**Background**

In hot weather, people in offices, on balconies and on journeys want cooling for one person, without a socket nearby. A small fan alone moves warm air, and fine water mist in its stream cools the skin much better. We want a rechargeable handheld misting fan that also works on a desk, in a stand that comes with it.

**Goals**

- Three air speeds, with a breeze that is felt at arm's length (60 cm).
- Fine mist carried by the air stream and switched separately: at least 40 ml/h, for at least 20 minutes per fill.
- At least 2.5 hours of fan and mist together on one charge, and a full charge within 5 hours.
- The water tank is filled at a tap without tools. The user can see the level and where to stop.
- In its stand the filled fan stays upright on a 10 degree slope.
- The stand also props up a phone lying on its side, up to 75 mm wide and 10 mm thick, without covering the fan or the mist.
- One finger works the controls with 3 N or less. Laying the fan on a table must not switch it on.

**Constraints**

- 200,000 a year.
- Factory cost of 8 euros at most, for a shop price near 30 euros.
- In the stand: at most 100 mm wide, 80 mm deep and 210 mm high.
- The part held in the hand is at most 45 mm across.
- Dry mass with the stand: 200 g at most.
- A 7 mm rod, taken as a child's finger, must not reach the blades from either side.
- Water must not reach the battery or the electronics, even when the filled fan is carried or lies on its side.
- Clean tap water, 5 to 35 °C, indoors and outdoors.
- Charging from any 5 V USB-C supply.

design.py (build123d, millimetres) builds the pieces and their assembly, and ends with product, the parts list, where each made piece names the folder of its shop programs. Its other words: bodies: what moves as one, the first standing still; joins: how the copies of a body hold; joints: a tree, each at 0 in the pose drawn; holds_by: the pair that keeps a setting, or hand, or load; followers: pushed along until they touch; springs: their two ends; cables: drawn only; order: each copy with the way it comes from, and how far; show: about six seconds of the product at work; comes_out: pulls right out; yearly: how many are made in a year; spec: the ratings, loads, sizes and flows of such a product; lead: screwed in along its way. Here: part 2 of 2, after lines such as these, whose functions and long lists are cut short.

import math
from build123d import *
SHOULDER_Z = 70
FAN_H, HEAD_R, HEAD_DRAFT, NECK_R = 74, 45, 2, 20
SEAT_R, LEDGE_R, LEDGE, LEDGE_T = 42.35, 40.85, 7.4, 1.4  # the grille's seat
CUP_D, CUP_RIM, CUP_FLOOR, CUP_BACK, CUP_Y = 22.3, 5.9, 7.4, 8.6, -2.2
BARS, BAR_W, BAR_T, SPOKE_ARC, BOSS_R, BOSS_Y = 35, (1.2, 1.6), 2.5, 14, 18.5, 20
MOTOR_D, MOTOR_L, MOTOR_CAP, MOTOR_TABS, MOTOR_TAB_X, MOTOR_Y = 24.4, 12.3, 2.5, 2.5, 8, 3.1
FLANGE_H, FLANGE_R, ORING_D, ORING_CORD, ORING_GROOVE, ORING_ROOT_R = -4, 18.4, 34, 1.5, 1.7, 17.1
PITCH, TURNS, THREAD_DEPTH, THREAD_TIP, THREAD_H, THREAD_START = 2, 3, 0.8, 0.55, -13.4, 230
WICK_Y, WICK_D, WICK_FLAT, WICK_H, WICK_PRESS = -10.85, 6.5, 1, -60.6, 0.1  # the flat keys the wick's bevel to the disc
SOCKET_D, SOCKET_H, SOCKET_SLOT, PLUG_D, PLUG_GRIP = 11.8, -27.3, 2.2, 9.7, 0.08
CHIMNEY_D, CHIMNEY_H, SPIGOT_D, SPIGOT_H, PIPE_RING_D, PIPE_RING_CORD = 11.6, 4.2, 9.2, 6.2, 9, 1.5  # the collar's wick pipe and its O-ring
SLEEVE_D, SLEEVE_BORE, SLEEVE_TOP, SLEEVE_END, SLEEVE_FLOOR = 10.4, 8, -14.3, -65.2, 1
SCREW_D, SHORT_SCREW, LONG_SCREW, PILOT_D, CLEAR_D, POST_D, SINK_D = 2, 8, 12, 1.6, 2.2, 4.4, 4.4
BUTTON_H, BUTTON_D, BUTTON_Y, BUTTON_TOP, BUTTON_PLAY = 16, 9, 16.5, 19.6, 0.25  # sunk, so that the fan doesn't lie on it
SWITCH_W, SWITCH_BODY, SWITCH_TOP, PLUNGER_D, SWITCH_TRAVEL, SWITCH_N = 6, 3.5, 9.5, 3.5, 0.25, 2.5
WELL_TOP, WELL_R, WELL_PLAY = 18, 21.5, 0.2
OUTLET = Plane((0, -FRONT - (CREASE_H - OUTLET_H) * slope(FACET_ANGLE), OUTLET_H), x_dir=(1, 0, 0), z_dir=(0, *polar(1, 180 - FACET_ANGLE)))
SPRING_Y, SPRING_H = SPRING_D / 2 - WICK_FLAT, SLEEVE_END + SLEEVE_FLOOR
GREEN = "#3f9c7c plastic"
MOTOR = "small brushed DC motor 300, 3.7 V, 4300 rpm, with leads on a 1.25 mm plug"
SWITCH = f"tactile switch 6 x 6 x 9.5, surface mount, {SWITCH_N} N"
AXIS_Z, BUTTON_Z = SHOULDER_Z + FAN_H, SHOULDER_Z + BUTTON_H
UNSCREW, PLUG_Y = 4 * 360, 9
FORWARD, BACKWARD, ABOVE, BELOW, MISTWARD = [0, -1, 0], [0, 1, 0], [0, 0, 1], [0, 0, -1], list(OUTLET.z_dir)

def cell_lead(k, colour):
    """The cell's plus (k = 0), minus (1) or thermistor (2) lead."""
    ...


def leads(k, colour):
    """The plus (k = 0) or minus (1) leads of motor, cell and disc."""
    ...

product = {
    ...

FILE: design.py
    "pieces": {
        "Stand": {"folder": "stand", "material": "ABS", "finish": GREEN},
        "Tank": {"folder": "tank", "material": "PP", "finish": "clear"},  # a clarified grade, hazier than SAN, whose thread would need an unscrewing core
        "Front housing": {"folder": "front_housing", "material": "ABS", "finish": GREEN},
        "Rear housing": {"folder": "rear_housing", "material": "ABS", "finish": GREEN},
        "Lead cover": {"folder": "lead_cover", "material": "ABS", "finish": GREEN},
        "Grille": {"folder": "grille", "material": "ABS", "finish": GREEN},
        "Impeller": {"folder": "impeller", "material": "PP", "finish": "#d8d4ce plastic"},
        "Collar": {"folder": "collar", "material": "ABS", "finish": GREEN},
        "Wick tube": {"folder": "wick_tube", "material": "PP", "finish": GREEN},
        "Retainer": {"folder": "retainer", "material": "ABS", "finish": GREEN},
        "Button": {"folder": "button", "material": "PC", "finish": "clear"},
        "Disc seal": {"folder": "disc_seal", "material": "silicone", "finish": "white rubber"},
        "Foam pad": {"folder": "foam_pad", "material": "foam", "finish": "black foam"},
        "Wick spring": {"folder": "wick_spring", "material": "stainless steel 304", "finish": "stainless steel"},
        "Board": {"folder": "board", "material": "FR4", "finish": "green"},
        "Motor": {"bought": MOTOR, "material": "steel", "finish": "zinc steel", "grams": 21.6},
        "Motor shaft": {"bought": MOTOR, "material": "steel", "finish": "steel", "grams": 0.24},
        "Switch": {"bought": SWITCH, "material": "pa6", "finish": "black plastic", "grams": 0.25},
        "Switch plunger": {"bought": SWITCH, "material": "pom", "finish": "grey plastic", "grams": 0.09},
        "Cell": {"bought": "lithium-ion cell 18650, 3.7 V 2000 mAh, with protection circuit, 10k NTC thermistor and three leads on a 1.25 mm plug", "material": "steel", "finish": "blue plastic", "grams": 45},
        "Atomizer disc": {"bought": "piezo mesh atomizer disc 16 mm, 108 kHz, 45 ml/h, 1.5 W, with leads on a 2 mm plug", "material": "stainless steel 304", "finish": "blackened steel", "grams": 0.8},
        "Wick": {"bought": "polyester fibre wick 6.5 mm, D section, bevelled", "material": "felt", "finish": "white felt", "grams": 0.4},
        "Vent patch": {"bought": "self-adhesive ePTFE vent membrane 6 mm, IP67", "material": "PTFE", "finish": "white plastic", "grams": 0.01},  # sold with its adhesive ring on, which sticks under the collar, where the water presses it on
        "O-ring": {"bought": f"ORING {ORING_D}x{ORING_CORD}", "material": "silicone", "finish": "#c4cac8 rubber"},
        "Pipe ring": {"bought": f"ORING {PIPE_RING_D}x{PIPE_RING_CORD}", "material": "silicone", "finish": "#c4cac8 rubber"},
        "Short screw": {"bought": f"TAPPING {SCREW_D}x{SHORT_SCREW}"},
        "Long screw": {"bought": f"TAPPING {SCREW_D}x{LONG_SCREW}"},
    },
    "bodies": {
        "stand": ["Stand-1"],
        "tank": ["Tank-1"],
        "fan": ["Front housing-1", "Rear housing-1", "Lead cover-1", "Grille-1", "Motor-1", "Collar-1", "O-ring-1", "Pipe ring-1", "Vent patch-1", "Foam pad-1", "Cell-1", "Wick tube-1", "Wick spring-1",
                "Wick-1", "Retainer-1", "Disc seal-1", "Atomizer disc-1", "Board-1", "Switch-1", *[f"Short screw-{k}" for k in range(1, 5)], "Long screw-1", "Long screw-2"],
        "rotor": ["Impeller-1", "Motor shaft-1"],
        "button": ["Button-1"],
        "plunger": ["Switch plunger-1"],
    },
    "joins": [["Grille-1", "Front housing-1", "snap"], ["Grille-1", "Rear housing-1", "snap"], ["Motor-1", "Rear housing-1", "press"], ["Motor-1", "Rear housing-1", "snap"],
              ["Impeller-1", "Motor shaft-1", "press"], ["Lead cover-1", "Rear housing-1", "glue"], ["Vent patch-1", "Collar-1", "glue"], ["Switch-1", "Board-1", "solder"],
              ["Wick spring-1", "Wick tube-1", "press"], ["Wick tube-1", "Collar-1", "press"]],
    "joints": [
        {"name": "lift", "type": "slide", "on": "stand", "moves": "tank", "at": [0, 0, WELL_TOP], "axis": ABOVE, "range": [0, 25], "comes_out": True},
        {"name": "refill", "type": "screw", "on": "tank", "moves": "fan", "at": [0, 0, SHOULDER_Z], "axis": ABOVE, "pitch": PITCH, "range": [0, UNSCREW], "comes_out": True,
         "holds_by": ["O-ring-1", "Tank-1"]},
        {"name": "spin", "type": "hinge", "on": "fan", "moves": "rotor", "at": [0, MOTOR_Y, AXIS_Z], "axis": FORWARD},
        {"name": "press", "type": "slide", "on": "fan", "moves": "button", "at": [0, BUTTON_TOP, BUTTON_Z], "axis": FORWARD, "range": [0, BUTTON_PLAY + SWITCH_TRAVEL]},
        {"name": "click", "type": "slide", "on": "fan", "moves": "plunger", "at": [0, SWITCH_TOP, BUTTON_Z], "axis": FORWARD, "range": [0, SWITCH_TRAVEL]},
    ],
    "followers": [{"joint": "click", "between": ["Switch plunger-1", "Button-1"], "toward": -1}],
    "springs": [{"copy": "Wick spring-1", "from": ["fan", [0, WICK_Y + SPRING_Y, SHOULDER_Z + SPRING_H]], "to": ["fan", [0, WICK_Y + SPRING_Y, SHOULDER_Z + WICK_H]]}],
    "cables": leads(0, "red") + leads(1, "black") + [cell_lead(2, "white")],
    "spec": {"size": [2 * HEAD_R, None, AXIS_Z + HEAD_R], "volts": 3.7, "watts": 2.6, "run_hours": 2.5,
             "work": [{"drive": "press", "by": "finger", "out": "click", "travel": SWITCH_TRAVEL, "newtons": SWITCH_N}],
             "flows": [{"of": "air", "in": [0, BOSS_Y - 6, AXIS_Z + 30], "out": [0, -LEDGE + 1, AXIS_Z + 30]},
                       {"of": "water", "in": [SLEEVE_D, WICK_Y, SHOULDER_Z + SOCKET_H], "out": list(OUTLET.from_local_coords((WICK_D / 2 + 1.5, 0, 0.45 - CUP_FLOOR)) + (0, 0, SHOULDER_Z))}]},

    "order": [
        {"group": "motor side", "steps": [
            {"put": ["Rear housing-1"]},
            {"put": ["Motor-1", "Motor shaft-1"], "from": FORWARD, "travel": 30},
            {"put": ["Lead cover-1"], "from": FORWARD, "travel": 25},
            {"put": ["Impeller-1"], "from": FORWARD, "travel": 20},
            {"put": ["Button-1"], "from": FORWARD, "travel": 30}]},
        {"group": "circuit", "steps": [{"put": ["Board-1"]}, {"put": ["Switch-1", "Switch plunger-1"], "from": BACKWARD, "travel": 10}]},
        {"group": "water side", "steps": [
            {"put": ["Collar-1"]},
            {"put": ["O-ring-1"], "from": BELOW, "travel": 70},
            {"put": ["Vent patch-1"], "from": BELOW, "travel": 55},
            {"put": ["Foam pad-1"], "from": ABOVE, "travel": 75},
            {"put": ["Cell-1"], "from": ABOVE, "travel": 75},
            {"put": ["Pipe ring-1"], "from": ABOVE, "travel": 10},
            {"put": ["Retainer-1"], "from": ABOVE, "travel": 20},
            {"group": "atomizer", "steps": [{"put": ["Atomizer disc-1"]}, {"put": ["Disc seal-1"], "from": MISTWARD, "travel": 10}]},
            {"put": ["@atomizer"], "from": MISTWARD, "travel": 15}]},
        {"group": "wick", "steps": [{"put": ["Wick tube-1"]}, {"put": ["Wick spring-1"], "from": ABOVE, "travel": 55}, {"put": ["Wick-1"], "from": ABOVE, "travel": 55}]},
        {"put": ["Front housing-1"]},
        {"put": ["@water side"], "from": BACKWARD, "travel": 30},
        {"put": ["Short screw-1", "Short screw-2"], "from": BACKWARD, "travel": 20},
        {"put": ["@circuit"], "from": BACKWARD, "travel": 25},
        {"put": ["Short screw-3", "Short screw-4"], "from": BACKWARD, "travel": 20},
        {"put": ["@motor side"], "from": BACKWARD, "travel": 35},
        {"put": ["Long screw-1", "Long screw-2"], "from": BACKWARD, "travel": 30},
        {"put": ["Grille-1"], "from": FORWARD, "travel": 25},
        {"put": ["@wick"], "from": BELOW, "travel": 90},
        {"put": ["Tank-1"], "path": [[0, 0, -PITCH * UNSCREW / 360], [0, 0, -65]], "lead": PITCH, "at": [0, 0, SHOULDER_Z]},
        {"put": ["Stand-1"], "from": BELOW, "travel": 25},
    ],
    "show": [{"move": {"press": BUTTON_PLAY + SWITCH_TRAVEL}, "seconds": 0.3}, {"move": {"press": 0}, "seconds": 0.3}, {"move": {"spin": 1800}, "seconds": 2.5, "steady": True},
             {"move": {"lift": 25, "spin": 2880}, "seconds": 1.5, "steady": True}, {"move": {"lift": 0, "spin": 3960}, "seconds": 1.5, "steady": True}],
}
